We need a hand-swung camera crane with a remote head that pans, tilts and rolls. It rides along track on a dolly. Studio integrators will buy it, each fitting it into one customer's stage, so it has to go through a 1.1 m door and break down to pieces under 2.8 m. We'd build about 40 a year. We're a small metalworking shop for film grip gear: that volume won't carry moulds or press tools, and two people build each crane.

It must carry 22.6 kg of camera at least 3.2 m out from the pivot, swing a full circle, and take the lens from 0.5 m to 2.8 m above the floor. Nothing may stick out more than 1.6 m behind the pivot. The head should stay level within 2° as the arm rises and falls. I want a turn and a half of pan at 50°/s, and 90° of tilt and 50° of roll each way at 70°/s. It runs off 12 V, about 40 W for two hours between charges. Crews change cameras on set, so it has to stay put when the camera comes off.

Track is the standard 620 mm gauge, with at least 3 m of travel. The push bar must take a 300 N shove. Everything together, fully loaded, stays under 500 kg for the stage floor, and no loose weight may be over 25 kg. Cameras fix with 3/8-16 screws and use 15 mm rods at 60 mm centres, 85 mm below the lens. The dolly also needs a flat cine mount of its own (165 mm plate, 72 mm bore, half-inch key) for days without the crane.

# The design

**What the loads come to**

The worst moment is not shooting but changing the camera. Take 22.6 kg off a balanced boom of 3.64 m and the tail is heavy by 22.6 × 9.81 × 3.64 = 807 N m. That figure sizes the lift lock, the swing bearings and the stance. In use, I allow about 17 kg for nose and head, so some 40 kg hangs from the boom's tip.

**Reach against iron**

The counterweights hang 900 mm behind the pivot. With a 9 kg camera they weigh 125 kg. The other 13.6 kg of payload asks for 13.6 × 3.64 / 0.9 = 55 kg more. Hung at 600 mm, the same balance would take another 90 kg and carry the crane past 500 kg. A longer tail would save iron but use up the 1.6 m behind the pivot, where the operator's grips already reach 1.45 m.

The weights hang from a hinge on the boom's axis, so balance holds at every lift. A link from the yoke keeps the hanger plumb and stops it swinging. Change plates of 2 kg are each worth 0.5 kg of camera. A 6 kg weight sliding 340 mm in the tail covers the step between them.

**A boom in five lengths**

The boom is an eight-sided aluminium extrusion, 120 × 144 mm with a 3 mm wall. At the pivot it carries about 1.75 kN m on a section modulus near 48,000 mm³, or 36 MPa. A round tube of the same width and wall has about half the stiffness: it would sag near 50 mm under 40 kg where this one sags 27 mm. It would also offer no flat walls for bearing hubs.

One die makes all five tubes. Inside each joint is an extruded sleeve with 1.2 mm of play for extrusion tolerance, except at a pad under the top wall. Three M8 screws on each side of the joint draw that pad tight. At the first joint ahead of the pivot, 1.25 kN m over 140 mm is 8.9 kN, or 3 kN a screw. The tubes' ends butt below.

**Holding the lift**

A lever clamps two phenolic pads on the yoke's quadrant at 120 mm radius. I estimate 450 N m, which is enough as drag but not for 807 N m. So a screw-in pin at 165 mm radius locks the boom at 5° of lift for camera changes, at 807 / 0.165 = 4.9 kN. Two more pins end the lift at −14° and +32°, where camera and tail clear floor and dolly at every swing.

**Keeping the head level**

A motor on the level axis would need a sensor, and a brake to hold the head if power failed. Instead, an 8 mm stainless rope, the boom, the yoke and a lever on the nose shaft form a parallelogram. The head's overhang, about 128 N m at full load, keeps the rope taut: 128 / 0.055 = 2.3 kN. The rope's pins lean 22 mm toward the tail, so the arm stays above 40 mm from −25° to +55°. Upright pins would leave 32 mm at the top. A turnbuckle sets the level.

**Standing on a dolly that fits the door**

A column welded to the dolly would be stiff, but could not be lifted off. A tripod can, and four ratchet straps tie it down. Its feet stand 439 mm from the centre, on a dolly 960 mm wide. A 700 mm radius would be steadier but would not pass the door.

Swing runs on two 32006 taper bearings with centres 30 mm apart. The 807 N m loads them with at most 27 kN each, under a catalogue static rating of about 44 kN. A slit ring round the spindle's flange is drag and lock.

The dolly's tyres wedge into two aluminium troughs. Thirty-two polyurethane wheels in V pairs carry these along the rails. With the camera off and the boom across the track, the 360 kg above the troughs resists tipping over the outer tyres with 360 × 9.81 × 0.29 = 1.0 kN m, against 0.81. Leaning on the grips with 200 N, 1.1 m outside the tyres, uses that up. So each of the dolly's four outriggers has an M20 screw foot, 0.44 m out. For camera changes the feet are wound 25 mm down to the floor, with a bar in the pad's rim, and the boom stays across the track: that gives 360 × 9.81 × 0.44 = 1.55 kN m, but with the tail over the front tyres only 360 × 9.81 × 0.33 = 1.17 kN m. A front foot may take 2.3 kN. Where the outrigger is opened for the inner board screw's nut, that makes 2,300 × 190 / 3,150 = 139 MPa, under the steel's yield of 205 MPa. Before the dolly rolls on its own tyres, the feet are wound 150 mm further up. Their screws then stand 149 mm out of the side boards, so nobody may stand or ride there.

**Three head joints from one kit**

A 3 N m gear motor driving an axis directly would hold the full camera only 14 mm out of balance. Toothed belts multiply it: 90 to 16 teeth on pan gives 16 N m and a free speed of 64°/s, and 70 to 16 on roll and tilt gives 12.5 N m and 82°/s. That holds a 56 mm error. All three joints share the same housing, hollow shaft, pair of 6905 bearings and motor clamp. An eccentric sleeve round each motor tightens its belt. The links are 70 × 40 × 5 mm aluminium tube.

**Leads that must not be wrung**

Slip rings would give endless pan, but 600° is enough. The leads therefore pass through 17 mm shaft bores, with M8 plugs slim enough to follow. Limit switches at ±300°, ±60° and ±110° take the motor off its bridge and brake it through a resistor. Pins with polyurethane sleeves stand 10° further on. I estimate 8.5° of run-out at full load, which needs testing. On pan, a loose acetal ring between two pins lets the axis pass half a turn.

The 12 V battery slides into the tail, where it helps the balance. A stop button between the grips cuts all the drives.

**Making forty a year**

Extrusion dies and wooden patterns are the only lasting tooling. Boom, troughs, skate brackets, sleeves and tripod feet are extruded. The weights are sand cast in grey iron, with draft from the middle and a dish in each face. Plates are laser cut. The dolly's chassis is welded from stainless box section, and shafts and housings are turned. The spindle and the head shafts get both bearing seats in one set-up. Bearings, motors, belts, buffers, clamping levers, straps and rope are bought.

**Loading it in turns**

The order is track, skates, dolly, tripod, yoke and boom, then the two large plates before the head, the medium plates before the camera, and the small ones last. The lock pin stays in throughout. Stripping runs backwards. This order matters: a loaded nose with no plates makes about 1.6 kN m, more than twice what then holds the dolly down. So whenever plates are handled, a prop stands between floor and boom, 150 mm behind the nose shaft, for 1.6 / 3.49 = 0.46 kN. It is a length of the head's tube, cut to the boom's underside, on a screw foot like the dolly's. The lock pin has 0.5 mm of play, which lets the boom rise 0.5 × 3,490 / 165 = 11 mm there. So the foot is wound eight turns past touching, or 20 mm, and over the other 9 mm the boom's spring of some 15 N a mm holds the prop with about 135 N. At other times it lies between the rails.

**Check against the brief**

- Payload 22.6 kg: met, but the standard plates suit a 9 kg camera. Full load needs one more medium and one more small plate at each end, which come in the box and for which the bar has room.
- Reach: met, 3.64 m.
- Lens height: met, 0.39 to 3.2 m between the stop pins. Going higher means removing a pin and keeping the tail off the dolly.
- Full swing: met. The video cable to the floor has to be unwound by hand.
- Behind the pivot: met, 1.45 m.
- Level within 2°: to be tested. Rope stretch should cost about 1°.
- Head ranges: met for tilt and roll, 110° and 60° each way. Pan turns 600°, but stays open: past half a turn, the camera's video cable must be paid out by hand. Before release it needs a route through the hollow shafts, or a wireless link in its place.
- Head speeds: to be tested. 64°/s and 82°/s are free speeds.
- 12 V, 40 W, two hours: missed by the sum. It takes 80 Wh, but the lead battery's 108 Wh is for a 20-hour discharge, and in two hours it gives about 70% of that, or 76 Wh. It needs a battery that gives more at that rate, such as lithium iron phosphate of the same size, and then a test.
- Staying put with the camera off: to be tested. The lock pin holds the boom, at 5° of lift only, and the dolly needs its screw feet down, but the boom bearings' static rating is still to be confirmed with the supplier. The pin itself is strong enough: 13 mm out from the yoke's cheek, 4.9 kN bends the thread's root to 4,900 × 13 / 279 = 228 MPa, under the yield of its 42CrMo4 steel even when annealed.
- Gauge and travel: the gauge is met, 620 mm. Travel is missed until the stroke of longer end buffers is worked out: it is 3.65 m as drawn, of which they may take 0.65 m at most.
- Push bar: met. Pushed at one end, the outer post takes about 290 N at 540 mm. In 22 × 2 mm tube that would reach 270 MPa, past its yield, so the posts are 25 × 4 mm tube: 290 × 540 / 1,200 = 130 MPa, against 205 MPa for stainless 304.
- Mass: to be weighed. It is 372 kg with the small camera and about 441 kg at full load. The finished parts may add some 40 kg, and I allow 6 kg for longer buffers, which makes 487 kg.
- Loose weights: not safely under 25 kg yet. The large plate is 24.3 kg as drawn, but a sand casting 1 mm too thick gains 0.9 kg, which makes 25.2 kg, so its dish has to be deepened to suit the foundry's tolerance.
- Door and longest piece: met, 0.96 m and 2.5 m.
- Camera, rod and cine mounts: met, with 3/8-16 screws, 15 mm rods at 60 mm centres, 85 mm below the lens of the camera drawn, and a 165 mm ring with a 72 mm bore and half-inch keyway.
- Forty a year without moulds or press tools: met as to tooling. The hours that two people need for each crane are still to be added up.

Three trade-offs remain. The head has no encoders, so it cannot repeat a move. The dolly does not steer. On its own tyres it carries nobody on its side boards.

Each pair of end buffers takes 200 J, which at full load is 1.0 m/s, so a brisk push exceeds it. At 1.5 m/s it is 200 × 1.5² = 450 J, so longer buffers are needed, at the cost of some travel, with a stroke worked out to stop the crane without tipping it.

I have not yet put the longer buffers, the large plate's deeper dish, the better battery and the video's new route or wireless link into the model that follows, and will not release it until they are in.

design.py (build123d, millimetres) builds the pieces and their assembly, and ends with product, the parts list, where each made piece names the folder of its shop programs. Its other words: bodies: what moves as one, the first standing still; joins: how the copies of a body hold; joints: a tree, each at 0 in the pose drawn; holds_by: the pair that keeps a setting, or hand, or load; lifts_off: kept on by its weight, or free to be pulled out; stops: copies that meet at the end of a range; loops: pins that close a linkage; couples: gears, screws, belts and cables; followers: pushed along until they touch; cables: drawn only; order: each copy with the way it comes from, and how far; show: about six seconds of the product at work; comes_out: pulls right out; beside: lies by the product; pushed: stays until it is moved on; yearly: how many are made in a year; spec: the ratings, loads, sizes and flows of such a product; drives: what moves each axis; tools: tool points with their payload. Part 1 of 5:

FILE: design.py
"""Camera crane: a counterweighted boom with a pan, roll and tilt head, on a tripod, a studio dolly, skates and track."""

import math
from contextlib import contextmanager

from build123d import *


INCH = 25.4

# Track
GAUGE = 620  # standard dolly track, 24.5 inch
RAIL_D, RAIL_WALL = 32, 3
RAIL_LENGTH = 2440
TIE, TIE_WALL, TIE_LENGTH, TIE_PITCH = 25, 2, 770, 805
TIE_BOLT_X, TIE_SLEEVE_D = 200, 12  # bolts between sections
TRACK_END = 675  # behind the swing axis
RAIL_Z = TIE + RAIL_D / 2
BUFFER_D, BUFFER_H, BUFFER_STUD, BUFFER_UP = 50, 40, 28, 47  # end stops, square on to the skate brackets
SADDLE_W, SADDLE_L, SADDLE_BOLT = 54, 40, 25
JOINER_D, JOINER_IN, JOINER_OUT, JOINER_PIN = RAIL_D - 2 * RAIL_WALL - 0.5, 100, 60, 60  # spigot between sections
SHIM = (95, 300, 9)  # levelling wedges, flat and lying loose by the rail
PROP_LENGTH, PROP_EAR, PROP_END, PROP_OUT, PROP_Y = 1830, 7, 25, 30, -2100  # the nose's prop, as it lies between the rails

# Skates
SKATE_D, SKATE_W, SKATE_GAP, SKATE_PITCH, SKATE_PAIRS = 66, 30, 2, 72, 4
BRACKET_H, BRACKET_WALL, BRACKET_TOP, BRACKET_LENGTH = 46, 8, 10, 290
BRACKET_Z = RAIL_Z + (SKATE_W / 2 + SKATE_GAP) * math.sqrt(2)
SKATE_SQUASH, TYRE_SQUASH = 0.4, 0.6  # under the crane's weight
SKATE_AXLE = RAIL_D / 2 + SKATE_D / 2 - SKATE_SQUASH - SKATE_W / 2 - SKATE_GAP  # up the bracket's flank
SWIVEL_D, SWIVEL_H = 70, 14  # bolted tight, for straight track
TROUGH_LENGTH, TROUGH_W, TROUGH_H, TROUGH_WALL = 860, 190, 75, 6
TROUGH_HOLE, TROUGH_PITCH, TROUGH_HOLES, TROUGH_HOLE_Z = 24, 50, 7, 50
TROUGH_Z = BRACKET_Z + BRACKET_H + SWIVEL_H
AXLE_YS = (-330, 445)

# Dolly
TYRE_D, TYRE_W, RIM_D, WHEEL_HUB_W, WHEEL_X = 220, 58, 130, 66, 240
TYRE_Z = TROUGH_Z + TROUGH_H + math.sqrt((TYRE_D / 2 - TYRE_SQUASH) ** 2 - (TROUGH_W / 2 - TROUGH_WALL) ** 2)  # wedged between the walls
PIN_D = 20  # axles, arm pins and pivots
KINGPIN_D, KINGPIN_SPIGOT, RETAINER_T, GUARD_UP, GUARD_OUT = 40, 30, 6, 35, 118
BEAM_W, BEAM_H, BEAM_WALL, BEAM_X, BEAM_FRONT, BEAM_REAR = 100, 60, 4, 155, -385, 560
BEAM_TOP = 447
BEAM_Z, BEAM_BOTTOM, BEAM_OUT = BEAM_TOP - BEAM_H / 2, BEAM_TOP - BEAM_H, BEAM_X + BEAM_W / 2
WHEEL_HEAD = (2 * (WHEEL_X - BEAM_OUT), 100, BEAM_H)
CAP_T, HANDLE_D, HANDLE_W, HANDLE_OUT, HANDLE_R = 8, 14, 130, 60, 25
CROSS_YS = (-120, 230)
OUTRIGGER, OUTRIGGER_WALL, OUTRIGGER_LENGTH, OUTRIGGER_Y = 40, 3, 255, -120
BOARD_T, BOARD_OUT, BOARD_FRONT, BOARD_REAR, BOARD_R = 18, 480, -330, 400, 60
DECK_FRONT, DECK_REAR, DECK_SCREW_YS, BOARD_SCREW_XS = -215, 250, (-40, 150), (250, 335)
DECK_SOCKET_D, DECK_SOCKET_Y = 25, -5  # for a seat post
NUT_ACCESS_D = 22  # for a socket spanner, under each bolt in a box section
DECK_Z = BEAM_TOP + BOARD_T
SCREW_FOOT_X, SCREW_FOOT_D, SCREW_FOOT_PITCH, SCREW_FOOT_UP = 440, 20, 2.5, 25  # wound down to the floor for camera changes
FLOOR_PAD = (60, 18, 5)  # diameter, height, and thickness under the screw
FOOT_SCREW, FOOT_BUSH = DECK_Z - 1 - SCREW_FOOT_UP - FLOOR_PAD[2], OUTRIGGER - 2 * OUTRIGGER_WALL - 0.4  # lengths
FRONT_EYE, REAR_EYE = (BEAM_X, -340, BEAM_TOP), (450, 330, DECK_Z)
HOUSING_W, HOUSING_L, HOUSING_H, HOUSING_T, HOUSING_Y = 530, 300, 178, 3, 405
PUSH_POST_D, PUSH_POST_WALL, PUSH_BAR_D, PUSH_WALL, PUSH_Y, PUSH_Z, PUSH_LENGTH, PUSH_HOLE_Z = 25, 4, 25, 2, 480, 1165, 600, 1050
ARM_W, ARM_T, ARM_COVER_T, ARM_TOP, ARM_KNEE, ARM_REAR, ARM_SLOPE, ARM_RUN = 120, 8, 4, 506, -80, 340, 16, 305
ARM_PIN_YS = (-200, 300)  # transport lock and pivot
FOOT_PAD_T, FOOT_PAD_YS = 15, (-462, -392)
LEVELLER_Y, LEVELLER_Z, LEVELLER_BLOCK, LEVELLER_SCREWS = -550, 235, 90, ((-10, 25), (-10, 65), (25, 25), (25, 65))
LEVELLER_KNOB = (15, -LEVELLER_BLOCK / 2, 66)
RING_D, RING_H, RING_BORE, POST_CIRCLE, POST_H = 165, 25, 72, 130, 105  # flat cine (Mitchell) mount
JACK_THREAD, ROCKER_H = (-15, 14), 5.5  # each post is a jack screw, set 5 up or down, under a spherical washer
KEYWAY_W, KEYWAY_RS, KEYWAY_DEPTH = INCH / 2, (46, 74), 6  # for the Mitchell key

# Tripod
LEAN, HINGE_R, HINGE_Z, FOOT_PIN_Z = 24.5, 72, 1300, 30
LEG_LENGTH = (HINGE_Z - DECK_Z - FOOT_PIN_Z) / math.cos(math.radians(LEAN))
FOOT_R = HINGE_R + LEG_LENGTH * math.sin(math.radians(LEAN))
FOOT_X, FOOT_Y = FOOT_R * math.sin(math.radians(60)), FOOT_R / 2
UPPER_LEG, UPPER_WALL, UPPER_LENGTH, LOWER_LEG, LOWER_WALL, LOWER_START, LEG_END = 38, 3, 570, 1.25 * INCH, INCH / 8, 345, 12
HINGE_BORE, LEG_TOP, LEG_PLUG_LENGTH = 10.2, 15, 100  # M10 hinge bolts, through a solid plug in each leg's top
COLLAR_W, COLLAR_WALL, COLLAR_LENGTH, COLLAR_AT, BRACE_AT = 50, 5.8, 60, 545, 288  # measured down the leg from its hinge
LEG_BOLTS, LEG_STEP, LEG_SCREW = (420, COLLAR_AT), 50, 16  # the upper bolt, and the thumb screw below the lower one
CROWN_Z, CROWN_H, CROWN_R, CROWN_EAR, CROWN_WEB_R, CROWN_SLOT_R, CROWN_SCREW_R = 1280, 45, HINGE_R + LEG_TOP, 10, 53, 38, 44
BRACE_HUB_Z, BRACE_HUB_T, BRACE_HUB_R, BRACE_W, BRACE_T = 960, 20, 48, 20, 4
BRACE_RUN = HINGE_R + BRACE_AT * math.sin(math.radians(LEAN)) - BRACE_HUB_R
BRACE_RISE = HINGE_Z - BRACE_AT * math.cos(math.radians(LEAN)) - BRACE_HUB_Z
STRAP_PLATE_D, STRAP_PLATE_T, STRAP_HOLE, STRAP_WEB = 110, 8, 16, 8
STRAP_W, STRAP_T, LOOP_R, LOOP_WIRE, EYE_R, EYE_WIRE, EYE_H = 25, 1.5, 14, 5, 14, 8, 18

# Swing and lift
SWING_D, SWING_Z, SWING_TOP = 160, CROWN_Z + CROWN_H, 1375
TAPER_BORE, TAPER_OD, TAPER_T, TAPER_CUP = 30, 55, 17, 13  # 32006
FLANGE_D, FLANGE_H, YOKE_Z, YOKE_BOLT_X = 110, 20, 1394, 42
SPINDLE_SEAT = YOKE_Z - FLANGE_H - 1 - SWING_Z  # from the housing's underside to the upper bearing's back
SWING_CLAMP_T, SWING_CLAMP_PLAY, SWING_EAR, SWING_LEVER_X = 15, 0.2, 18, 92  # the swing lock, a slit ring round the flange
SWING_SCREWS, SWING_SCREW_R = (160, 200), 67.5  # they hold the ring down opposite its slit
YOKE_IN, YOKE_T, YOKE_W, YOKE_ABOVE, YOKE_BASE_T = 78, 10, 80, 72, 15
PIVOT_Z, LIFT, LIFT_LOW, LIFT_HIGH = 1680, 5, -25, 55
HUB_BEARING = (PIN_D, 42, 16)  # 3004, with two rows, as the force of the lock and stop pins passes through it
HUB_D, HUB_FLANGE_D, HUB_FLANGE_H, HUB_OUT, HUB_CIRCLE, HUB_SCREWS = 48, 70, 12, 66, 59, 8
DISC_D, DISC_T, STOP_R, STOP_PLAY = 160, 10, 70, 0.4  # on the boom's far side, with the stops of the whole range
TONGUE, TONGUE_W, TONGUE_R, DISC_SCREWS = 170, 44, 180, ((-88, 22), (-88, -14))  # the disc's arm: its angle from the tail
QUADRANT_R, QUADRANT, LIFT_PIN_R, PAD_R, PAD_D, PAD_T = 185, (100, 201), 165, 120, 40, 8  # the far cheek's lock plate
LIFT_PIN_D, LIFT_PIN_THREAD, LIFT_PIN_PITCH, LIFT_PIN_TURNS = 13, 16, 1.5, 7  # screw-in pins: one locks the lift, two end it
WORKING_LOW, WORKING_HIGH, HEAD_HIGH = -14, 32, 42  # lifts that keep the camera off the floor, the tail off the push bar, and the head off the boom
AXLE_SLEEVE_D, AXLE_FLOAT = 25, 1  # the lift axle floats in the far cheek

# Boom
BOOM_W, BOOM_H, BOOM_CORNER, BOOM_WALL = 120, 144, 34, 3
SECTION, PIVOT_REAR, TAIL = 910, 260, 1210
REACH = 4 * SECTION
SLEEVE_LENGTH, SLEEVE_WALL, SLEEVE_PLAY, SLEEVE_RIB, SLEEVE_PAD, SLEEVE_SCREWS = 240, 5, 1.2, (20, 12), 40, (25, 60, 95)
PLUG_AT, PLUG_D, PLUG_T, PLUG_SPIGOT, PORT_D = 70, 44, 4, 20, 25
NOSE_END, NOSE_MITRE = 40, 25  # the mitre clears the nose arm
ROPE_X, ROPE_UP, ROPE_D, BUCKLE_AT, BUCKLE_LENGTH = 71.5, 55, 8, 1980, 150
ROPE_BACK = 22  # the rope's pins lean to the tail, so that its arm stays over 40 at every lift
EYE_D, EYE_T, EYE_BORE, ROPE_BUSH_D, ROPE_BUSH_LENGTH = 34, 12, 18, 16, 13  # eyes of rope and link
LINK_UP, LINK_W, LINK_SPACER_D = 140, 24, 25  # a link from the far cheek keeps the hanger plumb
WEIGHT_Y, WEIGHT_DROP, WEIGHT_X, BAR_LENGTH, BAR_CHAMFER = 900, 240, 112, 690, 3
HANGER_W, HANGER_T, HANGER_IN = 48, 15, BOOM_W / 2 + 2  # hinged, so that the weights act on the boom's axis at every lift
BUSH_D, BUSH_FLANGE_D, BUSH_FLANGE_T = 23, 30, 1.5
WEIGHTS = {"Large": (400, 46, 13), "Medium": (350, 30, 2.5), "Small": (300, 32, 2.5)}  # diameter, thickness and dish; none is over 25 kg
CHANGE_D, CHANGE_T, CHANGE_PLATES = 180, 10, 3  # 2 kg each, or 0.5 kg of camera
SLIDER, SLIDER_XS, SLIDER_X = (160, 110, 45), (465, 805), 590  # in the tail tube; its run is worth one change plate
STOP_COLLAR_D, STOP_COLLAR_H = 44, 32
HANDLE_Y, HANDLE_UP, HANDLE_PLATE_W, HANDLE_PLATE_T = 1305, 40, 36, 10
HANDLE_OUTSIDE = BOOM_W / 2 + PLUG_T + HANDLE_PLATE_T  # the plates stand on joint plugs, clear of the drawer's cap
BATTERY, DRAWER_T, DRAWER_LIP, DRAWER_WALL, DRAWER_SCREW, FOAM_T = (65, 151, 94), 2, 35, 63, 59, 66  # in a drawer in the tail
DRAWER_RUN, PULL_AT, PULL_SPAN, STOP_AT, LEAD_PORTS = 220, -20, 64, 18, (28, 30)  # on the drawer's cap, measured up and across
CONTROL_Y, CONTROL_BOX, CONTROL_POSTS, CONTROL_BOARD = 480, (200, 120, 60), (70, 44), (152, 100)
CONTROL_SCREWS, RIVET_NUT_D, RIVET_NUT_HEAD = (40, 24), 9, 1.5
BOX_T, STANDOFF, PCB_T = 1.5, 10, 1.6

# Nose, measured from the nose shaft
TUBE_W, TUBE_H, TUBE_WALL = 70, 40, 5
NOSE_ARM_FRONT, NOSE_ARM_REAR, NOSE_PIN_X = -222, 25, 15
NOSE_FRONT, CHEEK_T, CHEEK_REAR, PLATFORM_Z, PLATFORM_L = -311, 6, -110, 9, 96
CHEEK_SCREWS = ((-205, 0), (-145, 0), (-272, -89), (-192, -89))
MOUNT_RAIL, RAIL_SCREW_YS, RAIL_SCREW_Z = (18, 70, 45), (-292, -256), -22
NOSE_BOX, NOSE_BOX_Y, NOSE_POSTS, NOSE_BOARD = (134, 96, 30), -271, ((53, -36), (53, 4)), (120, 54)
CLIP_Y, CLIP_GRIP_Z = -196, 144
LEVER_T, LEVER_W, LEVER_H, LEVER_TAB, LEVER_BEND, NOSE_HEAD_D, NOSE_HEAD_H, KEEPER_X = 6, 32, 82, 38, 8, 36, 28, 104
WAVE_H = 2  # a wave washer preloads the nose's bearings

# Head
PAN_Y, PAN_Z, PAN_GAP, JOINT_GAP = -232, -109, 37, 32
TOP_ARM_FRONT, POST_Y, ROLL_Z, POST_BELOW, POST_PORT = -306, -52, -467, 45, 40
TOP_ARM_Z = PAN_Z - PAN_GAP
ROLL_Y = POST_Y - TUBE_H / 2 - JOINT_GAP
TILT_X, TILT_Y, TILT, LOWER_ARM_FRONT, LOWER_ARM_REAR, CROSS_ARM_OVER = 170, -398, 7, -446, -85, 45
PLUG_LENGTH, PLUG_PLAY, PLUG_HOLES, PLUG_SIDE = 26, (1, 0.4), (24.5, 10), (13, 15)
PLUG_RECESS = 1  # at the corners, so that the long screws draw tube against tube
HEAD_BEARING = (25, 42, 9)  # 6905
CARTRIDGE_D, CARTRIDGE_FLANGE_D, CARTRIDGE_FLANGE_H, CARTRIDGE_CIRCLE = 52, 68, 5, 60
SHAFT_BORE, SHAFT_FLANGE_D, SHAFT_CIRCLE, SHAFT_TOP, SPIGOT_D, ACCESS_D = 17, 56, 42, 57, 30, 54
BELT_PITCH, BELT_W, BELT_Z, BELT_LAND, GROOVE_W, GROOVE_DEPTH = 5, 15, -19, 0.57, 3.1, 2.2  # HTD 5M
PINION_TEETH, PAN_TEETH, TILT_TEETH, PULLEY_W = 16, 90, 70, BELT_W + 2
PAN_BELT, ROLL_BELT, TILT_BELT = 108, 105, 80  # teeth
MOTOR_D, GEARBOX_LENGTH, CAN_LENGTH, MOTOR_SHAFT, MOTOR_FACE, MOTOR_UP, CLAMP_T = 36, 39.5, 57, 8, 2, 28, 16
ECCENTRIC_D, THROW = 40, 1  # a sleeve round each motor tightens its belt
MOTOR_CAP, GLAND_AT, CABLE_PORT_D = 26, 18, 20
LEAD_SEAT, LEAD_THREAD, LEAD_PLUG_D, LEAD_PLUG_LENGTH = 20, 5, 10, 28  # M8 plugs at motors and servos, slim enough for the hollow shafts
LEAD_BEND, LEAD_BEND_IN = 12, 8  # the leads start to bend inside the roll shaft, so that the tilting camera's battery passes them
HEAD_ENDS = {"pan": 300, "roll": 60, "tilt": 110}  # each way; limit switches end them before the leads are wrung
RUN_OUT = 10  # degrees to brake in, from there to the pins between tube and pulley
END_PIN_D, END_PIN_LENGTH, END_PIN_OUT, END_PIN_R, PAN_PIN_RS = 6, 20, 8, 42, (39, 50)
END_BUFFER_D, END_BUFFER_H, END_BUFFER_GRIP = 12, 9, 0.3  # a sleeve on one pin of each stop; on roll and tilt it is the switch's cam too
STOP_RING_D, STOP_RING_T, STOP_TAB_R, STOP_TAB_CORNER = 70, 10, 54, 1.5  # loose between pan's two pins, it lets pan pass half a turn
LIMIT_X, PAN_LIMIT_X, LIMIT_Y = 59.3, 65.5, 21  # a switch lies on the tube at each side of its pin, in the gap to the pulley
LIMIT_SEAT, LIMIT_PLAY, LIMIT_CORNER = 0.8, 0.3, 1.2  # a shallow seat locates it
LIMIT_CASE, LIMIT_BASE, LIMIT_HOLES, LIMIT_TAG = (19.8, 9.6, 6.4), 2.9, 9.5, 3.5  # subminiature switch, DIN 41635 B
LIMIT_PIVOT, LIMIT_REST, LIMIT_SWING = (-7.5, 8.8), 8, 15  # its lever: the pivot, and degrees of slant at rest and of travel
ROLLER_AT, ROLLER_D, ROLLER_W = (14.5, 3.3), 4.8, 3  # on that lever
MOTOR_TORQUE, MOTOR_RPM, MOTOR_AMPS, BRIDGE_AMPS, BELT_EFFICIENCY = 3, 60, 2, 2.9, 0.95

# Cradle, measured from where roll and tilt axes cross
SIDE_X, SIDE_T, RIB_T, RIB_YS, RIB_TOP, RIB_BOTTOM, RIB_END = TILT_X - JOINT_GAP, 10, 10, (-43, 13), -85, -129, -160
RIB_SCREW_ZS, RIB_STEP, END_T = (-95, -119), -121, 15
RIB_FACE_XS, RIB_FACE_Z = (-150, 104), -107  # accessory screws
RIB_RISE, RIB_POST = 24, 20  # slots raise the ribs by so much
TRIM_D, TRIM_XS, TRIM_FLAT, TRIM_SCREW_XS = 68, (-4, 124), 25, (16, 102)
KIT_X, KIT_Y = -65, 54  # where the camera balances on both axes

# Camera, measured from that place
PLATE_W, PLATE_T, PLATE_YS, CAMERA_SCREW_YS = 104, 10, (-127, 100), (15, 70)
GRIP_BAR, GRIP_BAR_X, GRIP_BAR_YS, GRIP_PITCH = (20, 100, 12), -30, (-79, -59), 20  # under the ribs; it holds the plate wherever that is slid to
LENS_Z, ROD_D, ROD_SPACING, ROD_DROP = 57, 15, 60, 85  # 15 mm lightweight rod standard
BRIDGE_Y, ROD_LENGTH, HOOD_BACK, HOOD_FRONT, HOOD_W, HOOD_H = -72, 130, -170, -252, 246, 190
LENS_MODULE, RING_TEETH, SERVO_TEETH, SERVO_ANGLE, FOCUS_Y, IRIS_Y = 0.8, 128, 40, 35, -158, -92


# Standard fasteners: pitch, cap head, button head, hexagon socket, hexagon across flats, head height, nut height
PITCH = {2: 0.4, 3: 0.5, 4: 0.7, 5: 0.8, 6: 1, 8: 1.25, 10: 1.5, 12: 1.75}
CAP_HEAD = {2: 3.8, 3: 5.5, 4: 7, 5: 8.5, 6: 10, 8: 13, 10: 16, 12: 18}
BUTTON_HEAD = {3: 5.7, 4: 7.6, 5: 9.5, 6: 10.5, 8: 14, 10: 17.5}
SOCKET = {2: 1.5, 3: 2.5, 4: 3, 5: 4, 6: 5, 8: 6, 10: 8, 12: 10}
FLATS = {6: 10, 8: 13, 10: 16, 12: 18}
HEX_HEAD = {6: 4, 8: 5.3, 10: 6.4, 12: 7.5}
NUT_H = {6: 5.2, 8: 6.8, 10: 8.4, 12: 10.8}
THUMB_HEAD = {4: (16, 9.5, 3.5), 5: (20, 11.5, 4), 6: (24, 15, 5), 8: (30, 18, 6)}  # DIN 464: diameter, height, rim
LOCK_LEVER = {8: (63, 18.5, 13, 6, 26, 39), 12: (108, 28, 21, 10, 41, 62)}  # length, hub and seat diameters, heights of seat, hub and tip
CLEAR = {3: 3.4, 4: 4.5, 5: 5.5, 6: 6.6, 8: 9, 10: 11, 12: 13.5}

RING_FIT, CUP_FIT, SHAFT_FIT = 0.015, 0.05, 0.015  # interference: ball bearings and taper cups in aluminium, inner rings on their shafts
EXTRUDED_R, ROLLED_R = 0.5, 1.5  # corners of stock tube: in aluminium, mm; in steel, walls
EDGE_BREAK = 0.3  # on cut edges that a hand meets: small pieces are tumbled, long ones chamfered or brushed

X, Y, Z = Vector(1, 0, 0), Vector(0, 1, 0), Vector(0, 0, 1)
UP = (Align.CENTER, Align.CENTER, Align.MIN)
SIDES = (-1, 1)


def seat(spot=(0, 0, 0), up=Z, across=None):
    """A place whose z points along up, and whose x points along across."""
    up = Vector(up).normalized()
    return Plane(origin=spot, x_dir=across or (Y if abs(up.X) > 0.9 else X - up * up.X), z_dir=up).location


def polar(r, angle, *rest):
    return (r * math.cos(math.radians(angle)), r * math.sin(math.radians(angle)), *rest)


def bolt_circle(d, z, count=4, start=45):
    return [polar(d / 2, start + 360 * k / count, z) for k in range(count)]


def block(xs, ys, zs, mode=Mode.ADD):
    with Locations((sum(xs) / 2, sum(ys) / 2, sum(zs) / 2)):
        Box(abs(xs[1] - xs[0]), abs(ys[1] - ys[0]), abs(zs[1] - zs[0]), mode=mode)


def bosses(d, spots, way, length, mode=Mode.ADD):
    with Locations(*[seat(spot, way) for spot in spots]):
        Cylinder(d / 2, length, align=UP, mode=mode)


def holes(d, spots, way, depth):
    bosses(d, spots, way, depth, Mode.SUBTRACT)


def tapped(d, spots, way, depth):
    """Blind threads, with the core hole running on for the tap's lead."""
    holes(d, spots, way, depth)
    holes(round(d - PITCH[d] + 0.01, 1), spots, way, depth + 3 * PITCH[d])


def countersunk(d, spots, way, depth):
    holes(CLEAR[d], spots, way, depth)
    with Locations(*[seat(spot, way) for spot in spots]):
        Cone(1.12 * d, d / 2, 0.62 * d, align=UP, mode=Mode.SUBTRACT)


def break_edges(edges, size):
    """A size of 0 leaves the piece as it comes from saw or laser."""
    if size:
        chamfer(edges, size)


def cut_edges(sheet, t):
    """The square edges round both faces of a folded sheet."""
    found = []
    for edge in sheet.edges():
        normals = [face.normal_at(edge @ 0.5) for face in sheet.faces() if any(edge.is_same(other) for other in face.edges())]
        if normals[0].dot(normals[-1]) < 0.5 and abs(edge.length - t) > 0.01 and not edge.is_closed:
            found.append(edge)
    return found


def half_section(*corners):
    """The outline of a turned piece about z. A corner is (diameter, z) or (diameter, z, chamfer)."""
    spots, points = [Vector(c[0] / 2, c[1]) for c in corners], []
    for k, (corner, spot) in enumerate(zip(corners, spots)):
        near = (spots[k - 1], spots[(k + 1) % len(spots)])
        points += [spot + (other - spot).normalized() * corner[2] for other in near] if len(corner) > 2 else [spot]
    with BuildSketch(Plane.XZ) as section:
        Polygon(*points, align=None)
    return section.sketch


def outline(*corners, plane=Plane.XY):
    """A flat outline. A corner is (x, y) or (x, y, radius)."""
    with BuildSketch(plane) as shape:
        Polygon(*[c[:2] for c in corners], align=None)
        for x, y, radius in (c for c in corners if len(c) > 2):
            fillet(shape.vertices().sort_by_distance((x, y, 0))[0], radius)
    return shape.sketch


def window(xs, ys, radius, plane=Plane.XY):
    return outline((xs[0], ys[0], radius), (xs[1], ys[0], radius), (xs[1], ys[1], radius), (xs[0], ys[1], radius), plane=plane)


def box_section(w, h, wall, plane=Plane.XY, radius=EXTRUDED_R):
    with BuildSketch(plane) as section:
        RectangleRounded(w, h, radius)
        if radius > wall:
            RectangleRounded(w - 2 * wall, h - 2 * wall, radius - wall, mode=Mode.SUBTRACT)
        else:
            Rectangle(w - 2 * wall, h - 2 * wall, mode=Mode.SUBTRACT)
    return section.sketch


def ring_section(d, bore, plane=Plane.XY):
    with BuildSketch(plane) as section:
        Circle(d / 2)
        Circle(bore / 2, mode=Mode.SUBTRACT)
    return section.sketch


def channel_section(width, height, t, radius, plane):
    """Sheet folded up on both sides, measured outside."""
    out, inn = width / 2, width / 2 - t
    return outline((-out, height), (-out, 0, radius + t), (out, 0, radius + t), (out, height), (inn, height), (inn, t, radius), (-inn, t, radius), (-inn, height), plane=plane)


# ---------------------------------------------------------------- track and skates


def make_rail(edge=EDGE_BREAK):
    with BuildPart() as rail:
        extrude(ring_section(RAIL_D, RAIL_D - 2 * RAIL_WALL, Plane.XZ), RAIL_LENGTH / 2, both=True)
        break_edges(rail.faces().filter_by(Plane.XZ).edges(), edge)
        holes(10.2, [(-RAIL_D / 2, side * (RAIL_LENGTH / 2 - SADDLE_BOLT), 0) for side in SIDES], X, RAIL_D)
        holes(5, [(-RAIL_D / 2, JOINER_PIN - RAIL_LENGTH / 2, 0)], X, RAIL_D)
    return rail.part


def make_tie(edge=EDGE_BREAK):
    with BuildPart() as tie:
        extrude(box_section(TIE, TIE, TIE_WALL, Plane.YZ, ROLLED_R * TIE_WALL), TIE_LENGTH / 2, both=True)
        break_edges(tie.faces().filter_by(Plane.YZ).edges(), edge)
        holes(TIE_SLEEVE_D + 0.5, [(side * TIE_BOLT_X, -TIE / 2, 0) for side in SIDES], Y, TIE)
    return tie.part


def make_tie_sleeve():
    """Keeps the bolt from crushing the two end ties."""
    return make_spacer(TIE_SLEEVE_D, CLEAR[8], 2 * TIE - 0.4)


def make_rail_joiner():
    d = JOINER_D
    with BuildPart() as joiner:
        revolve(half_section((0, -JOINER_IN), (d, -JOINER_IN, 1), (d, JOINER_OUT - 12), (d - 6, JOINER_OUT), (0, JOINER_OUT)), Axis.Z)
        holes(5, [(-d / 2, 0, -JOINER_PIN)], X, d)
        holes(10.2, [(-d / 2, 0, -SADDLE_BOLT)], X, d)
    return joiner.part


def make_rail_plug():
    """Backs the rail under a saddle's bolt where the track has no joiner."""
    with BuildPart() as plug:
        revolve(half_section((0, -JOINER_PIN), (JOINER_D, -JOINER_PIN, 1), (JOINER_D, 0, 1), (0, 0)), Axis.Z)
        holes(10.2, [(-JOINER_D / 2, 0, -SADDLE_BOLT)], X, JOINER_D)
    return plug.part


def make_buffer_saddle():
    """Sits astride the rail's end; z runs along the rail, y up from its axis."""
    half, slot, low, top = SADDLE_W / 2, RAIL_D / 2 + 0.1, -13, BUFFER_UP + BUFFER_D / 2
    with BuildPart() as saddle:
        extrude(window((-half, half), (low, top), 3), SADDLE_L)
        holes(2 * slot, [(0, 0, 0)], Z, SADDLE_L)
        block((-slot, slot), (low, 0), (0, SADDLE_L), Mode.SUBTRACT)
        holes(10.2, [(-half, 0, SADDLE_BOLT)], X, SADDLE_W)
        holes(10, [(0, BUFFER_UP, 0)], Z, SADDLE_L)
    return saddle.part


def make_shim():
    with BuildPart() as shim:
        Box(*SHIM, align=Align.MIN)
    return shim.part


def make_nose_prop():
    """Stands under the boom while plates are handled; its top is cut to the boom's underside."""
    low, flat = PROP_LENGTH - PROP_EAR, BOOM_W / 2 - BOOM_CORNER
    with BuildPart() as prop:
        head_tube(0, PROP_LENGTH)
        extrude(outline((low, -flat), (low + 10, -flat - 10), (low + 10, flat + 10), (low, flat)), TUBE_H, mode=Mode.SUBTRACT)
    return prop.part


def make_prop_end():
    with BuildPart() as end:
        Box(TUBE_W, TUBE_H, PROP_END, align=UP)
        holes(SCREW_FOOT_D, [(0, 0, 0)], Z, PROP_END)
    return end.part


def make_trough():
    half, inner = TROUGH_W / 2, TROUGH_W / 2 - TROUGH_WALL
    with BuildPart() as trough:
        extrude(outline((-half, 0), (half, 0), (half, TROUGH_H), (inner, TROUGH_H), (inner, TROUGH_WALL), (-inner, TROUGH_WALL), (-inner, TROUGH_H), (-half, TROUGH_H), plane=Plane.YZ), TROUGH_LENGTH / 2, both=True)
        holes(TROUGH_HOLE, [(side * (k + 1.5) * TROUGH_PITCH, -half, TROUGH_HOLE_Z) for side in SIDES for k in range(TROUGH_HOLES)], Y, TROUGH_W)
        holes(CLEAR[10], [(side * GAUGE / 2, 0, 0) for side in SIDES], Z, TROUGH_WALL)
    return trough.part


def skate_axles():
    """Where each axle leaves the bracket's flank, and the way it points."""
    rise = SKATE_AXLE / math.sqrt(2)
    return [(Vector(side * rise, (k - (SKATE_PAIRS - 1) / 2) * SKATE_PITCH, rise), Vector(side, 0, -1).normalized()) for side in SIDES for k in range(SKATE_PAIRS)]


def make_skate_bracket():
    apex, top = BRACKET_WALL * math.sqrt(2), BRACKET_H - BRACKET_TOP
    with BuildPart() as bracket:
        extrude(outline((-1, 1), (1, 1), (BRACKET_H - 2, BRACKET_H - 2), (BRACKET_H - 2, BRACKET_H), (2 - BRACKET_H, BRACKET_H), (2 - BRACKET_H, BRACKET_H - 2), plane=Plane.XZ), BRACKET_LENGTH / 2, both=True)
        extrude(outline((0, apex, 0.5), (top - apex, top, 0.5), (apex - top, top, 0.5), plane=Plane.XZ), BRACKET_LENGTH / 2, both=True, mode=Mode.SUBTRACT)
        for spot, way in skate_axles():
            holes(8, [spot], -way, BRACKET_WALL)
        holes(10, [(0, 0, BRACKET_H)], -Z, BRACKET_TOP)
    return bracket.part


def make_swivel_pad():
    with BuildPart() as pad:
        revolve(half_section((CLEAR[10], 0), (SWIVEL_D, 0, 1), (SWIVEL_D, SWIVEL_H, 1), (CLEAR[10], SWIVEL_H)), Axis.Z)
    return pad.part


# ---------------------------------------------------------------- dolly: parked in the troughs, so without steering chains and lift ram


def make_side_beam(edge=EDGE_BREAK):
    with BuildPart() as beam:
        extrude(box_section(BEAM_W, BEAM_H, BEAM_WALL, Plane.XZ.offset(-BEAM_REAR), ROLLED_R * BEAM_WALL), BEAM_REAR - BEAM_FRONT)
        break_edges(beam.faces().filter_by(Plane.XZ).edges(), edge)
        holes(PIN_D + 0.5, [(-BEAM_W / 2, y, 0) for y in ARM_PIN_YS], X, BEAM_W)
        holes(CLEAR[6], [(0, y, BEAM_H / 2) for y in DECK_SCREW_YS], -Z, BEAM_WALL)
        holes(CLEAR[8], [(0, FRONT_EYE[1], BEAM_H / 2)], -Z, BEAM_WALL)
        holes(NUT_ACCESS_D, [(0, y, -BEAM_H / 2) for y in (FRONT_EYE[1], *DECK_SCREW_YS)], Z, BEAM_WALL)
    return beam.part


def make_cross_beam(edge=EDGE_BREAK):
    with BuildPart() as beam:
        extrude(box_section(BEAM_W, BEAM_H, BEAM_WALL, Plane.YZ, ROLLED_R * BEAM_WALL), BEAM_OUT, both=True)
        break_edges(beam.faces().filter_by(Plane.YZ).edges(), edge)
    return beam.part


def make_outrigger():
    with BuildPart() as outrigger:
        extrude(box_section(OUTRIGGER, OUTRIGGER, OUTRIGGER_WALL, Plane.YZ, ROLLED_R * OUTRIGGER_WALL), OUTRIGGER_LENGTH)
        holes(CLEAR[6], [(x - BEAM_OUT, 0, OUTRIGGER / 2) for x in BOARD_SCREW_XS], -Z, OUTRIGGER_WALL)
        holes(CLEAR[10], [(FOOT_X - BEAM_OUT, 0, OUTRIGGER / 2)], -Z, OUTRIGGER_WALL)
        holes(NUT_ACCESS_D, [(x - BEAM_OUT, 0, -OUTRIGGER / 2) for x in (FOOT_X, *BOARD_SCREW_XS)], Z, OUTRIGGER_WALL)
        holes(SCREW_FOOT_D + 1, [(SCREW_FOOT_X - BEAM_OUT, 0, -OUTRIGGER / 2)], Z, OUTRIGGER)
    return outrigger.part


def make_post_beam():
    """Between the side beams, under the middle push post"""
    with BuildPart() as beam:
        extrude(box_section(OUTRIGGER, OUTRIGGER, OUTRIGGER_WALL, Plane.YZ, ROLLED_R * OUTRIGGER_WALL), BEAM_X - BEAM_W / 2, both=True)
    return beam.part


def make_foot_bush():
    """Inside the outrigger, against its upper wall"""
    return make_spacer(30, SCREW_FOOT_D, FOOT_BUSH)


def make_foot_screw():
    d = SCREW_FOOT_D
    with BuildPart() as screw:
        revolve(half_section((0, 0), (d, 0, 1.5), (d, FOOT_SCREW, 1.5), (0, FOOT_SCREW)), Axis.Z)
    return screw.part


def make_floor_pad():
    """The holes in its rim take a bar, to turn it with its screw."""
    d, height, t = FLOOR_PAD
    with BuildPart() as pad:
        revolve(half_section((0, 0), (d, 0, 2), (d, height, 2), (SCREW_FOOT_D, height), (SCREW_FOOT_D, t), (0, t)), Axis.Z)
        for side in SIDES:
            holes(10, [(side * d / 2, 0, height / 2)], X * -side, 16)
    return pad.part


def make_wheel_head():
    with BuildPart() as head:
        Box(*WHEEL_HEAD, align=UP)
        holes(KINGPIN_SPIGOT, [(0, 0, 0)], Z, BEAM_H)
    return head.part


def make_beam_cap():
    half = (BEAM_W + WHEEL_HEAD[0]) / 2 - 5
    with BuildPart() as cap:
        extrude(window((-half, half), (2 - BEAM_H / 2, BEAM_H / 2 - 2), 3), CAP_T)
    return cap.part


def make_lift_handle():
    with BuildPart() as handle:
        with BuildLine() as path:
            FilletPolyline((-HANDLE_W / 2, 0), (-HANDLE_W / 2, HANDLE_OUT), (HANDLE_W / 2, HANDLE_OUT), (HANDLE_W / 2, 0), radius=HANDLE_R)
        with BuildSketch(Plane((-HANDLE_W / 2, 0, 0), z_dir=Y)):
            Circle(HANDLE_D / 2)
        sweep(path=path.line)
    return handle.part


def make_wheel_leg():
    shoulder, spigot = BEAM_BOTTOM - TYRE_Z, KINGPIN_SPIGOT - 0.2
    top = shoulder + BEAM_H - 1
    with BuildPart() as leg:
        revolve(half_section((0, -26), (KINGPIN_D, -26, 3), (KINGPIN_D, shoulder, 0.5), (spigot, shoulder), (spigot, top, 1), (0, top)), Axis.Z)
        holes(PIN_D + 0.5, [(-KINGPIN_D / 2, 0, 0)], X, KINGPIN_D)
        holes(10, [(0, -KINGPIN_D / 2, GUARD_UP)], Y, KINGPIN_D)
        tapped(12, [(0, 0, top)], -Z, 25)
    return leg.part


def make_retaining_disc():
    return make_spacer(KINGPIN_D, CLEAR[12], RETAINER_T)


WHEEL_AXLE = KINGPIN_D + 2 * WHEEL_HUB_W - 0.4
ARM_PIN = 2 * BEAM_OUT - 0.4


def make_pin(length, screw=8, depth=18):
    with BuildPart() as pin:
        Cylinder(PIN_D / 2, length)
        for side in SIDES:
            tapped(screw, [(0, 0, side * length / 2)], Z * -side, depth)
    return pin.part


def make_wheel_axle():
    return make_pin(WHEEL_AXLE)


def make_arm_pin():
    return make_pin(ARM_PIN)


def make_guard_stud():
    end = GUARD_OUT - KINGPIN_D / 2
    with BuildPart() as stud:
        revolve(half_section((0, -20), (10, -20, 1), (10, -3), (7.8, -3), (7.8, 0), (18, 0, 0.5), (18, end - 12), (42, end - 12, 1), (42, end, 2), (0, end)), Axis.Z)
        holes(16, [(0, 0, end)], -Z, 3)
    return stud.part


def make_deck_board():
    with BuildPart() as board:
        extrude(window((0.5 - BEAM_W / 2, BEAM_W / 2 - 0.5), (DECK_FRONT, DECK_REAR), 4), BOARD_T)
        holes(CLEAR[6], [(0, y, 0) for y in DECK_SCREW_YS], Z, BOARD_T)
        holes(DECK_SOCKET_D, [(0, DECK_SOCKET_Y, 0)], Z, BOARD_T)
    return board.part


def make_side_board():
    inner, notch = BEAM_OUT + 0.5, BEAM_OUT + WHEEL_HEAD[0] + 2
    with BuildPart() as board:
        extrude(outline((inner, DECK_FRONT, 4), (notch, DECK_FRONT, 8), (notch, BOARD_FRONT, 8), (BOARD_OUT, BOARD_FRONT, BOARD_R), (BOARD_OUT, BOARD_REAR, BOARD_R), (notch, BOARD_REAR, 8), (notch, DECK_REAR, 8), (inner, DECK_REAR, 4)), BOARD_T)
        holes(CLEAR[6], [(x, y, 0) for x in BOARD_SCREW_XS for y in (OUTRIGGER_Y, FOOT_Y)], Z, BOARD_T)
        holes(SCREW_FOOT_D + 2, [(SCREW_FOOT_X, y, 0) for y in (OUTRIGGER_Y, FOOT_Y)], Z, BOARD_T)
        holes(CLEAR[10], [(FOOT_X, FOOT_Y, 0)], Z, BOARD_T)
        holes(CLEAR[8], [(*REAR_EYE[:2], 0)], Z, BOARD_T)
    return board.part


def make_rear_housing(edge=EDGE_BREAK):
    """Lies on its top; the front wall is at -y."""
    corner = 2 * HOUSING_T + 1
    with BuildPart() as housing:
        extrude(channel_section(HOUSING_W, HOUSING_H, HOUSING_T, HOUSING_T + 1, Plane.XZ), HOUSING_L / 2 - corner - 1, both=True)
        extrude(channel_section(HOUSING_L, HOUSING_H, HOUSING_T, HOUSING_T + 1, Plane.YZ), HOUSING_W / 2 - corner - 1, both=True)
        block((-ARM_W / 2 - 5, ARM_W / 2 + 5), (-HOUSING_L / 2, HOUSING_T - HOUSING_L / 2), (BEAM_TOP + HOUSING_H - ARM_TOP - ARM_COVER_T - 6, HOUSING_H), Mode.SUBTRACT)
        holes(PUSH_POST_D + 0.1, [(k * WHEEL_X, PUSH_Y - HOUSING_Y, 0) for k in (-1, 0, 1)], Z, HOUSING_T)
        break_edges(cut_edges(housing.part, HOUSING_T), edge)
    return housing.part


def make_push_post():
    length = PUSH_Z - BEAM_TOP
    with BuildPart() as post:
        extrude(ring_section(PUSH_POST_D, PUSH_POST_D - 2 * PUSH_POST_WALL, Plane.YZ), length - 9)
        holes(PUSH_BAR_D, [(length, 0, -PUSH_POST_D)], Z, 2 * PUSH_POST_D)
        holes(8, [(PUSH_HOLE_Z - BEAM_TOP, -PUSH_POST_D / 2, 0)], Y, PUSH_POST_D)
    return post.part


def make_push_bar():
    with BuildPart() as bar:
        extrude(ring_section(PUSH_BAR_D, PUSH_BAR_D - 2 * PUSH_WALL, Plane.YZ), PUSH_LENGTH / 2, both=True)
    return bar.part


def make_arm_plate(edge=EDGE_BREAK):
    """x runs along the track, y up."""
    (front, rear), pad = FOOT_PAD_YS, DECK_Z - FOOT_PAD_T
    dip = ARM_TOP - (ARM_KNEE - rear) * math.tan(math.radians(ARM_SLOPE))
    low, tip = BEAM_BOTTOM + 3, LEVELLER_Y - 25
    with BuildPart() as plate:
        extrude(outline((ARM_REAR, low, 10), (ARM_REAR, ARM_TOP), (ARM_KNEE, ARM_TOP, 8), (rear, dip, 2), (rear, pad), (front, pad), (front, LEVELLER_Z + 85, 4), (tip, LEVELLER_Z + 85, 8), (tip, LEVELLER_Z + 5, 8), (-420, LEVELLER_Z + 5, 40), (-230, low, 40)), ARM_T)
        break_edges(plate.faces().filter_by(Plane.XY).edges(), edge)
        holes(PIN_D + 0.5, [(y, BEAM_Z, 0) for y in ARM_PIN_YS], Z, ARM_T)
        holes(CLEAR[8], [(LEVELLER_Y + y, LEVELLER_Z + z, 0) for y, z in LEVELLER_SCREWS], Z, ARM_T)
    return plate.part


def make_arm_cover(edge=EDGE_BREAK):
    """Lies on its top, with the knee at x = 0."""
    t, knee = ARM_COVER_T, ARM_COVER_T * math.tan(math.radians(ARM_SLOPE / 2))
    run, rise = polar(ARM_RUN, ARM_SLOPE)
    lean, lift = polar(t, 90 + ARM_SLOPE)
    with BuildPart() as cover:
        extrude(outline((ARM_KNEE - ARM_REAR, 0), (knee, 0, 8 + t), (run - lean, rise + t - lift), (run, rise + t), (0, t, 8), (ARM_KNEE - ARM_REAR, t), plane=Plane.XZ), ARM_W / 2, both=True)
        break_edges(cut_edges(cover.part, t), edge)
    return cover.part


def make_foot_pad():
    with BuildPart() as pad:
        extrude(window((-ARM_W / 2, ARM_W / 2), FOOT_PAD_YS, 3), FOOT_PAD_T)
        holes(CLEAR[10], [(0, -FOOT_R, 0)], Z, FOOT_PAD_T)
    return pad.part


def make_spacer(d, bore, length):
    with BuildPart() as spacer:
        extrude(ring_section(d, bore), length)
    return spacer.part


def make_arm_spacer():
    return make_spacer(30, 22, BEAM_X - BEAM_W / 2 - ARM_W / 2 - 0.4)


def make_levelling_block():
    half = ARM_W / 2 - ARM_T
    with BuildPart() as body:
        Box(2 * half, LEVELLER_BLOCK, LEVELLER_BLOCK, align=UP)
        holes(40, [(0, -LEVELLER_BLOCK / 2, 40)], Y, LEVELLER_BLOCK)
        for side in SIDES:
            tapped(8, [(side * half, y, z) for y, z in LEVELLER_SCREWS], X * -side, 16)
        tapped(8, [(0, side * 28, LEVELLER_BLOCK) for side in SIDES], -Z, 18)
        tapped(8, [LEVELLER_KNOB], Y, 18)
    return body.part


def make_lower_ring():
    with BuildPart() as ring:
        revolve(half_section((25, 0), (RING_D + 5, 0, 2), (RING_D + 5, RING_H, 2), (25, RING_H)), Axis.Z)
        holes(CLEAR[8], [(0, side * 28, 0) for side in SIDES], Z, RING_H)
        holes(10, bolt_circle(POST_CIRCLE, 0), Z, RING_H)
        tapped(10, [(0, -(RING_D + 5) / 2, RING_H / 2)], Y, 15)  # for accessories
    return ring.part


def make_levelling_post():
    (low, high), top = JACK_THREAD, POST_H - ROCKER_H
    with BuildPart() as post:
        revolve(half_section((0, low), (10, low, 1), (10, high), (7.8, high), (7.8, high + 3), (18, high + 3, 0.5), (18, 58), (34, 58, 1), (34, 74, 1), (18, 74), (18, top, 0.5), (0, top)), Axis.Z)
        tapped(8, [(0, 0, top)], -Z, 16)
    return post.part


def keyway():
    return window((-KEYWAY_W / 2, KEYWAY_W / 2), KEYWAY_RS, 4.5)

def make_top_ring():
    with BuildPart() as ring:
        revolve(half_section((RING_BORE, 0, 1), (RING_D, 0, 2), (RING_D, RING_H, 2), (104, RING_H, 1), (104, RING_H - 8), (RING_BORE, RING_H - 8, 1)), Axis.Z)
        countersunk(8, bolt_circle(POST_CIRCLE, RING_H), -Z, RING_H)
        holes(11, bolt_circle(POST_CIRCLE, 0), Z, RING_H)  # room to rock on the screws
        extrude(keyway().moved(Pos(0, 0, RING_H)), -KEYWAY_DEPTH, mode=Mode.SUBTRACT)
    return ring.part


# ---------------------------------------------------------------- tripod

FOOT_SLOT, FOOT_WALL, FOOT_L = LOWER_LEG + 0.4, 10, 44


def make_foot():
    with BuildPart() as foot:
        Box(FOOT_SLOT + 2 * FOOT_WALL, FOOT_L, FOOT_PIN_Z + 12, align=UP)
        block((-FOOT_SLOT / 2, FOOT_SLOT / 2), (-FOOT_L, FOOT_L), (FOOT_WALL, 2 * FOOT_PIN_Z), Mode.SUBTRACT)
        holes(8.2, [(-FOOT_SLOT, 0, FOOT_PIN_Z)], X, 2 * FOOT_SLOT)
        holes(10, [(0, 0, 0)], Z, FOOT_WALL)
    return foot.part


def make_upper_leg():
    """z runs down the leg from its hinge, as in the lower leg."""
    with BuildPart() as leg:
        extrude(box_section(UPPER_LEG, UPPER_LEG, UPPER_WALL, Plane.XY.offset(-LEG_TOP)), UPPER_LENGTH + LEG_TOP)
        holes(HINGE_BORE, [(-UPPER_LEG / 2, 0, 0)], X, UPPER_LEG)
        holes(8.2, [(-UPPER_LEG / 2, 0, z) for z in LEG_BOLTS], X, UPPER_LEG)
        holes(CLEAR[6], [(0, -UPPER_LEG / 2, COLLAR_AT + LEG_SCREW)], Y, UPPER_WALL)
        holes(6.2, [(-UPPER_LEG / 2, 0, BRACE_AT)], X, UPPER_LEG)
        holes(6.2, [(0, UPPER_LEG / 2, BRACE_AT + down) for down in (12, 37)], -Y, UPPER_WALL)
    return leg.part


def make_lower_leg():
    with BuildPart() as leg:
        extrude(box_section(LOWER_LEG, LOWER_LEG, LOWER_WALL, Plane.XY.offset(LOWER_START)), LEG_LENGTH + LEG_END - LOWER_START)
        holes(8.2, [(-LOWER_LEG / 2, 0, z) for z in (*[at + k * LEG_STEP for at in LEG_BOLTS for k in (-1, 0, 1)], LEG_LENGTH)], X, LOWER_LEG)
    return leg.part


def make_leg_collar():
    with BuildPart() as collar:
        extrude(box_section(COLLAR_W, COLLAR_W, COLLAR_WALL), COLLAR_LENGTH / 2, both=True)
        holes(8.2, [(-COLLAR_W / 2, 0, 0)], X, COLLAR_W)
        holes(6, [(0, -COLLAR_W / 2, LEG_SCREW)], Y, COLLAR_WALL)
    return collar.part


def make_leg_plug():
    """Backs the leg's thin walls at the hinge bolt, which keeps the crown upright when the boom is out of balance."""
    with BuildPart() as plug:
        Box(LOWER_LEG, LOWER_LEG, LEG_PLUG_LENGTH, align=UP)
        holes(HINGE_BORE, [(-LOWER_LEG / 2, 0, LEG_TOP)], X, LOWER_LEG)
    return plug.part


CROWN_SLOT = UPPER_LEG + 0.4
FORK = CROWN_SLOT / 2 + CROWN_EAR


def star(*corners):
    """Three arms, the first toward -y; the corners are given for an arm that points along x."""
    turned = [(Vector(c[0], c[1]).rotate(Axis.Z, turn), c[2:]) for turn in (-90, 30, 150) for c in corners]
    return outline(*[(spot.X, spot.Y, *radius) for spot, radius in turned])


def make_crown():
    web = (CROWN_WEB_R - FORK * math.sin(math.radians(60))) / math.cos(math.radians(60))
    with BuildPart() as crown:
        extrude(star((web, -FORK, 9), (CROWN_R, -FORK, 3), (CROWN_R, -CROWN_SLOT / 2, 1), (CROWN_SLOT_R, -CROWN_SLOT / 2, 9), (CROWN_SLOT_R, CROWN_SLOT / 2, 9), (CROWN_R, CROWN_SLOT / 2, 1), (CROWN_R, FORK, 3), (web, FORK, 9)), CROWN_H)
        holes(52, [(0, 0, 0)], Z, CROWN_H)
        holes(CLEAR[8], bolt_circle(2 * CROWN_SCREW_R, 0, 3, 90), Z, CROWN_H)
        for turn in (-90, 30, 150):
            way = Y.rotate(Axis.Z, turn)
            holes(HINGE_BORE, [Vector(polar(HINGE_R, turn, HINGE_Z - CROWN_Z)) - way * FORK], way, 2 * FORK)
    return crown.part


def make_brace():
    length = math.hypot(BRACE_RUN, BRACE_RISE)
    with BuildPart() as brace:
        with BuildSketch():
            SlotCenterPoint((length / 2, 0), (0, 0), BRACE_W)
        extrude(amount=BRACE_T)
        holes(6.4, [(0, 0, 0), (length, 0, 0)], Z, BRACE_T)
    return brace.part


def make_brace_hub():
    half, tip = UPPER_LEG / 2, BRACE_HUB_R + 10
    with BuildPart() as hub:
        extrude(star((tip, -half, 2), (tip, half, 2), (half / math.sqrt(3), half, 7)), BRACE_HUB_T)
        holes(12, [(0, 0, 0)], Z, BRACE_HUB_T)
        for turn in (-90, 30, 150):
            way = Y.rotate(Axis.Z, turn)
            holes(6.2, [Vector(polar(BRACE_HUB_R, turn, BRACE_HUB_T / 2)) - way * half], way, 2 * half)
    return hub.part


STRAP_EYES = [Vector(side * x, y, z + EYE_H) for x, y, z in (FRONT_EYE, REAR_EYE) for side in SIDES]
STRAP_TURNS = [math.degrees(math.atan2(eye.Y, eye.X)) for eye in STRAP_EYES]
STRAP_PLATE_Z = BRACE_HUB_Z - BRACE_HUB_T / 2 - 15 - STRAP_PLATE_T


def make_strap_plate():
    with BuildPart() as plate:
        extrude(ring_section(STRAP_PLATE_D, CLEAR[12]), STRAP_PLATE_T)
        holes(STRAP_HOLE, [polar((STRAP_PLATE_D - STRAP_HOLE) / 2 - STRAP_WEB, turn, 0) for turn in STRAP_TURNS], Z, STRAP_PLATE_T)
    return plate.part


def make_strap_spacer():
    return make_spacer(30, 14, BRACE_HUB_Z - BRACE_HUB_T / 2 - STRAP_PLATE_Z - STRAP_PLATE_T)


# ---------------------------------------------------------------- swing and lift


def swing_screws(z):
    return [polar(SWING_SCREW_R, angle, z) for angle in SWING_SCREWS]


def make_swing_housing():
    top, low, high, well, od = SWING_TOP - SWING_Z, TAPER_T + 1, SPINDLE_SEAT - TAPER_T, FLANGE_D + 2, TAPER_OD - CUP_FIT
    with BuildPart() as housing:
        revolve(half_section((od, 0, 0.5), (SWING_D, 0, 2), (SWING_D, top, 2), (well, top, 0.5), (well, SPINDLE_SEAT), (od, SPINDLE_SEAT, 0.5), (od, high), (48, high), (48, low), (od, low)), Axis.Z)
        tapped(8, bolt_circle(2 * CROWN_SCREW_R, 0, 3, 90), Z, 18)
        tapped(8, swing_screws(top), -Z, 18)
    return housing.part


def make_spindle():
    """z = 0 is the housing's underside."""
    top, journal = YOKE_Z - SWING_Z, TAPER_BORE + SHAFT_FIT
    with BuildPart() as spindle:
        revolve(half_section((0, -10), (TAPER_BORE, -10, 1), (TAPER_BORE, -0.5), (TAPER_BORE - 2.4, -0.5), (TAPER_BORE - 2.4, 2.5), (journal, 2.5), (journal, SPINDLE_SEAT), (38, SPINDLE_SEAT), (38, top - FLANGE_H), (FLANGE_D, top - FLANGE_H, 0.5), (FLANGE_D, top, 0.5), (0, top)), Axis.Z)
        holes(10, [(side * YOKE_BOLT_X, 0, top) for side in SIDES], -Z, FLANGE_H)
        tapped(10, [(0, 0, top)], -Z, 18)
    return spindle.part


def swing_clamp_outline():
    end, root = SWING_LEVER_X + 10, math.sqrt((SWING_D / 2) ** 2 - SWING_EAR**2)
    ears = window((0, end), (-SWING_EAR, SWING_EAR), 2)
    with BuildSketch() as shape:
        add(ears)
        Circle(SWING_D / 2)
        for side in SIDES:
            fillet(shape.vertices().sort_by_distance((root, side * SWING_EAR, 0))[0], 9)
    return shape.sketch


def make_swing_clamp():
    """Its lever draws the ears together, and the ring grips the spindle's flange all round."""
    shape, middle = swing_clamp_outline(), SWING_CLAMP_T / 2
    with BuildPart() as clamp:
        extrude(shape, SWING_CLAMP_T)
        holes(FLANGE_D + SWING_CLAMP_PLAY, [(0, 0, 0)], Z, SWING_CLAMP_T)
        block((0, SWING_D), (-CLAMP_SLIT / 2, CLAMP_SLIT / 2), (0, SWING_CLAMP_T), Mode.SUBTRACT)
        countersunk(8, swing_screws(SWING_CLAMP_T), -Z, SWING_CLAMP_T)
        holes(CLEAR[8], [(SWING_LEVER_X, SWING_EAR, middle)], -Y, SWING_EAR)
        holes(8, [(SWING_LEVER_X, -SWING_EAR, middle)], Y, SWING_EAR)
    return clamp.part


def make_yoke_base():
    with BuildPart() as base:
        extrude(window((-YOKE_IN - YOKE_T, YOKE_IN + YOKE_T), (-YOKE_W / 2, YOKE_W / 2), 1), YOKE_BASE_T)
        holes(CLEAR[10], [(k * YOKE_BOLT_X, 0, 0) for k in (-1, 0, 1)], Z, YOKE_BASE_T)
    return base.part


CHEEK_FOOT = YOKE_Z + YOKE_BASE_T - PIVOT_Z


def make_rope_cheek():
    with BuildPart() as cheek:
        extrude(outline((-YOKE_W / 2, CHEEK_FOOT), (YOKE_W / 2, CHEEK_FOOT), (YOKE_W / 2, YOKE_ABOVE, 20), (-YOKE_W / 2, YOKE_ABOVE, 20)), YOKE_T)
        holes(PIN_D, [(0, 0, 0)], Z, YOKE_T)
        holes(10.2, [(ROPE_BACK, ROPE_UP, 0)], Z, YOKE_T)
    return cheek.part


TONGUE_SIDE = math.degrees(math.asin((TONGUE_W + LIFT_PIN_D) / 2 / LIFT_PIN_R))
LIFT_PIN_HOLES = {"lock": TONGUE - LIFT, "upper": TONGUE - WORKING_HIGH - TONGUE_SIDE, "lower": TONGUE - WORKING_LOW + TONGUE_SIDE, "spare": TONGUE - HEAD_HIGH - TONGUE_SIDE}


def make_lock_cheek():
    """The upper stop pin moves to the spare hole where the tail is clear of the dolly."""
    half, (first, last) = YOKE_W / 2, QUADRANT
    start, end, top, knee = polar(QUADRANT_R, first), polar(QUADRANT_R, last), (half, LINK_UP + 25), (-half, -120)
    with BuildPart() as cheek:
        with BuildSketch() as plate:
            with BuildLine():
                Polyline(end, knee, (-half, CHEEK_FOOT), (half, CHEEK_FOOT), top, start)
                CenterArc((0, 0), QUADRANT_R, first, last - first)
            make_face()
            for corner, radius in ((end, 10), (knee, 30), (top, 20)):
                fillet(plate.vertices().sort_by_distance((*corner, 0))[0], radius)
            with BuildLine(mode=Mode.PRIVATE) as swing:
                CenterArc((0, 0), PAD_R, TONGUE - LIFT_HIGH - 1, LIFT_HIGH - LIFT_LOW + 2)
            SlotArc(swing.wire(), CLEAR[12], mode=Mode.SUBTRACT)
        extrude(amount=YOKE_T)
        holes(AXLE_SLEEVE_D, [(0, 0, 0)], Z, YOKE_T)
        holes(PIN_D + 0.4, [(0, -STOP_R, 0)], Z, YOKE_T)
        holes(10.2, [(0, LINK_UP, 0)], Z, YOKE_T)
        holes(LIFT_PIN_THREAD, [polar(LIFT_PIN_R, angle, 0) for angle in LIFT_PIN_HOLES.values()], Z, YOKE_T)
    return cheek.part


LIFT_PIN_LENGTH, LIFT_PIN_SHANK = YOKE_IN + YOKE_T - BOOM_W / 2 - 1, YOKE_T + PAD_T - 0.5


def make_lift_pin():
    """Screwed home, its nose stands in the tongue's hole or in its way; seven turns out, it is clear and still in its thread."""
    d, relief = LIFT_PIN_THREAD, LIFT_PIN_THREAD - 2.4
    with BuildPart() as pin:
        revolve(half_section((0, -LIFT_PIN_LENGTH), (LIFT_PIN_D, -LIFT_PIN_LENGTH, 1), (LIFT_PIN_D, -LIFT_PIN_SHANK), (d, -LIFT_PIN_SHANK, 1), (d, -3), (relief, -3), (relief, 0), (32, 0, 1), (32, 14, 1), (0, 14)), Axis.Z)
    return pin.part


def make_stop_pin():
    with BuildPart() as pin:
        Cylinder(PIN_D / 2, LIFT_PIN_LENGTH, align=UP)
    return pin.part


SHAFT_D = PIN_D - 0.03  # slides through bearings and reamed holes


def make_lift_axle():
    half = YOKE_IN + YOKE_T
    end = 0.3 - half - AXLE_FLOAT
    with BuildPart() as axle:
        revolve(half_section((0, end), (SHAFT_D, end, 1), (SHAFT_D, half), (32, half, 0.5), (32, half + 5), (22, half + 18), (0, half + 18)), Axis.Z)
        tapped(8, [(0, 0, end)], Z, 18)
        tapped(12, [(0, 0, half + 18)], -Z, 17)
    return axle.part


def make_axle_ring(d, length):
    with BuildPart() as ring:
        revolve(half_section((PIN_D + 0.2, 0), (d, 0, 0.5), (d, length, 0.5), (PIN_D + 0.2, length)), Axis.Z)
    return ring.part


def make_axle_spacer():
    return make_axle_ring(27, YOKE_IN - HUB_OUT)


def make_axle_sleeve():
    """Slides in the far cheek, so that the end screw clamps the inner rings to the near cheek alone."""
    return make_axle_ring(AXLE_SLEEVE_D - 0.05, YOKE_IN + YOKE_T + AXLE_FLOAT - HUB_OUT)
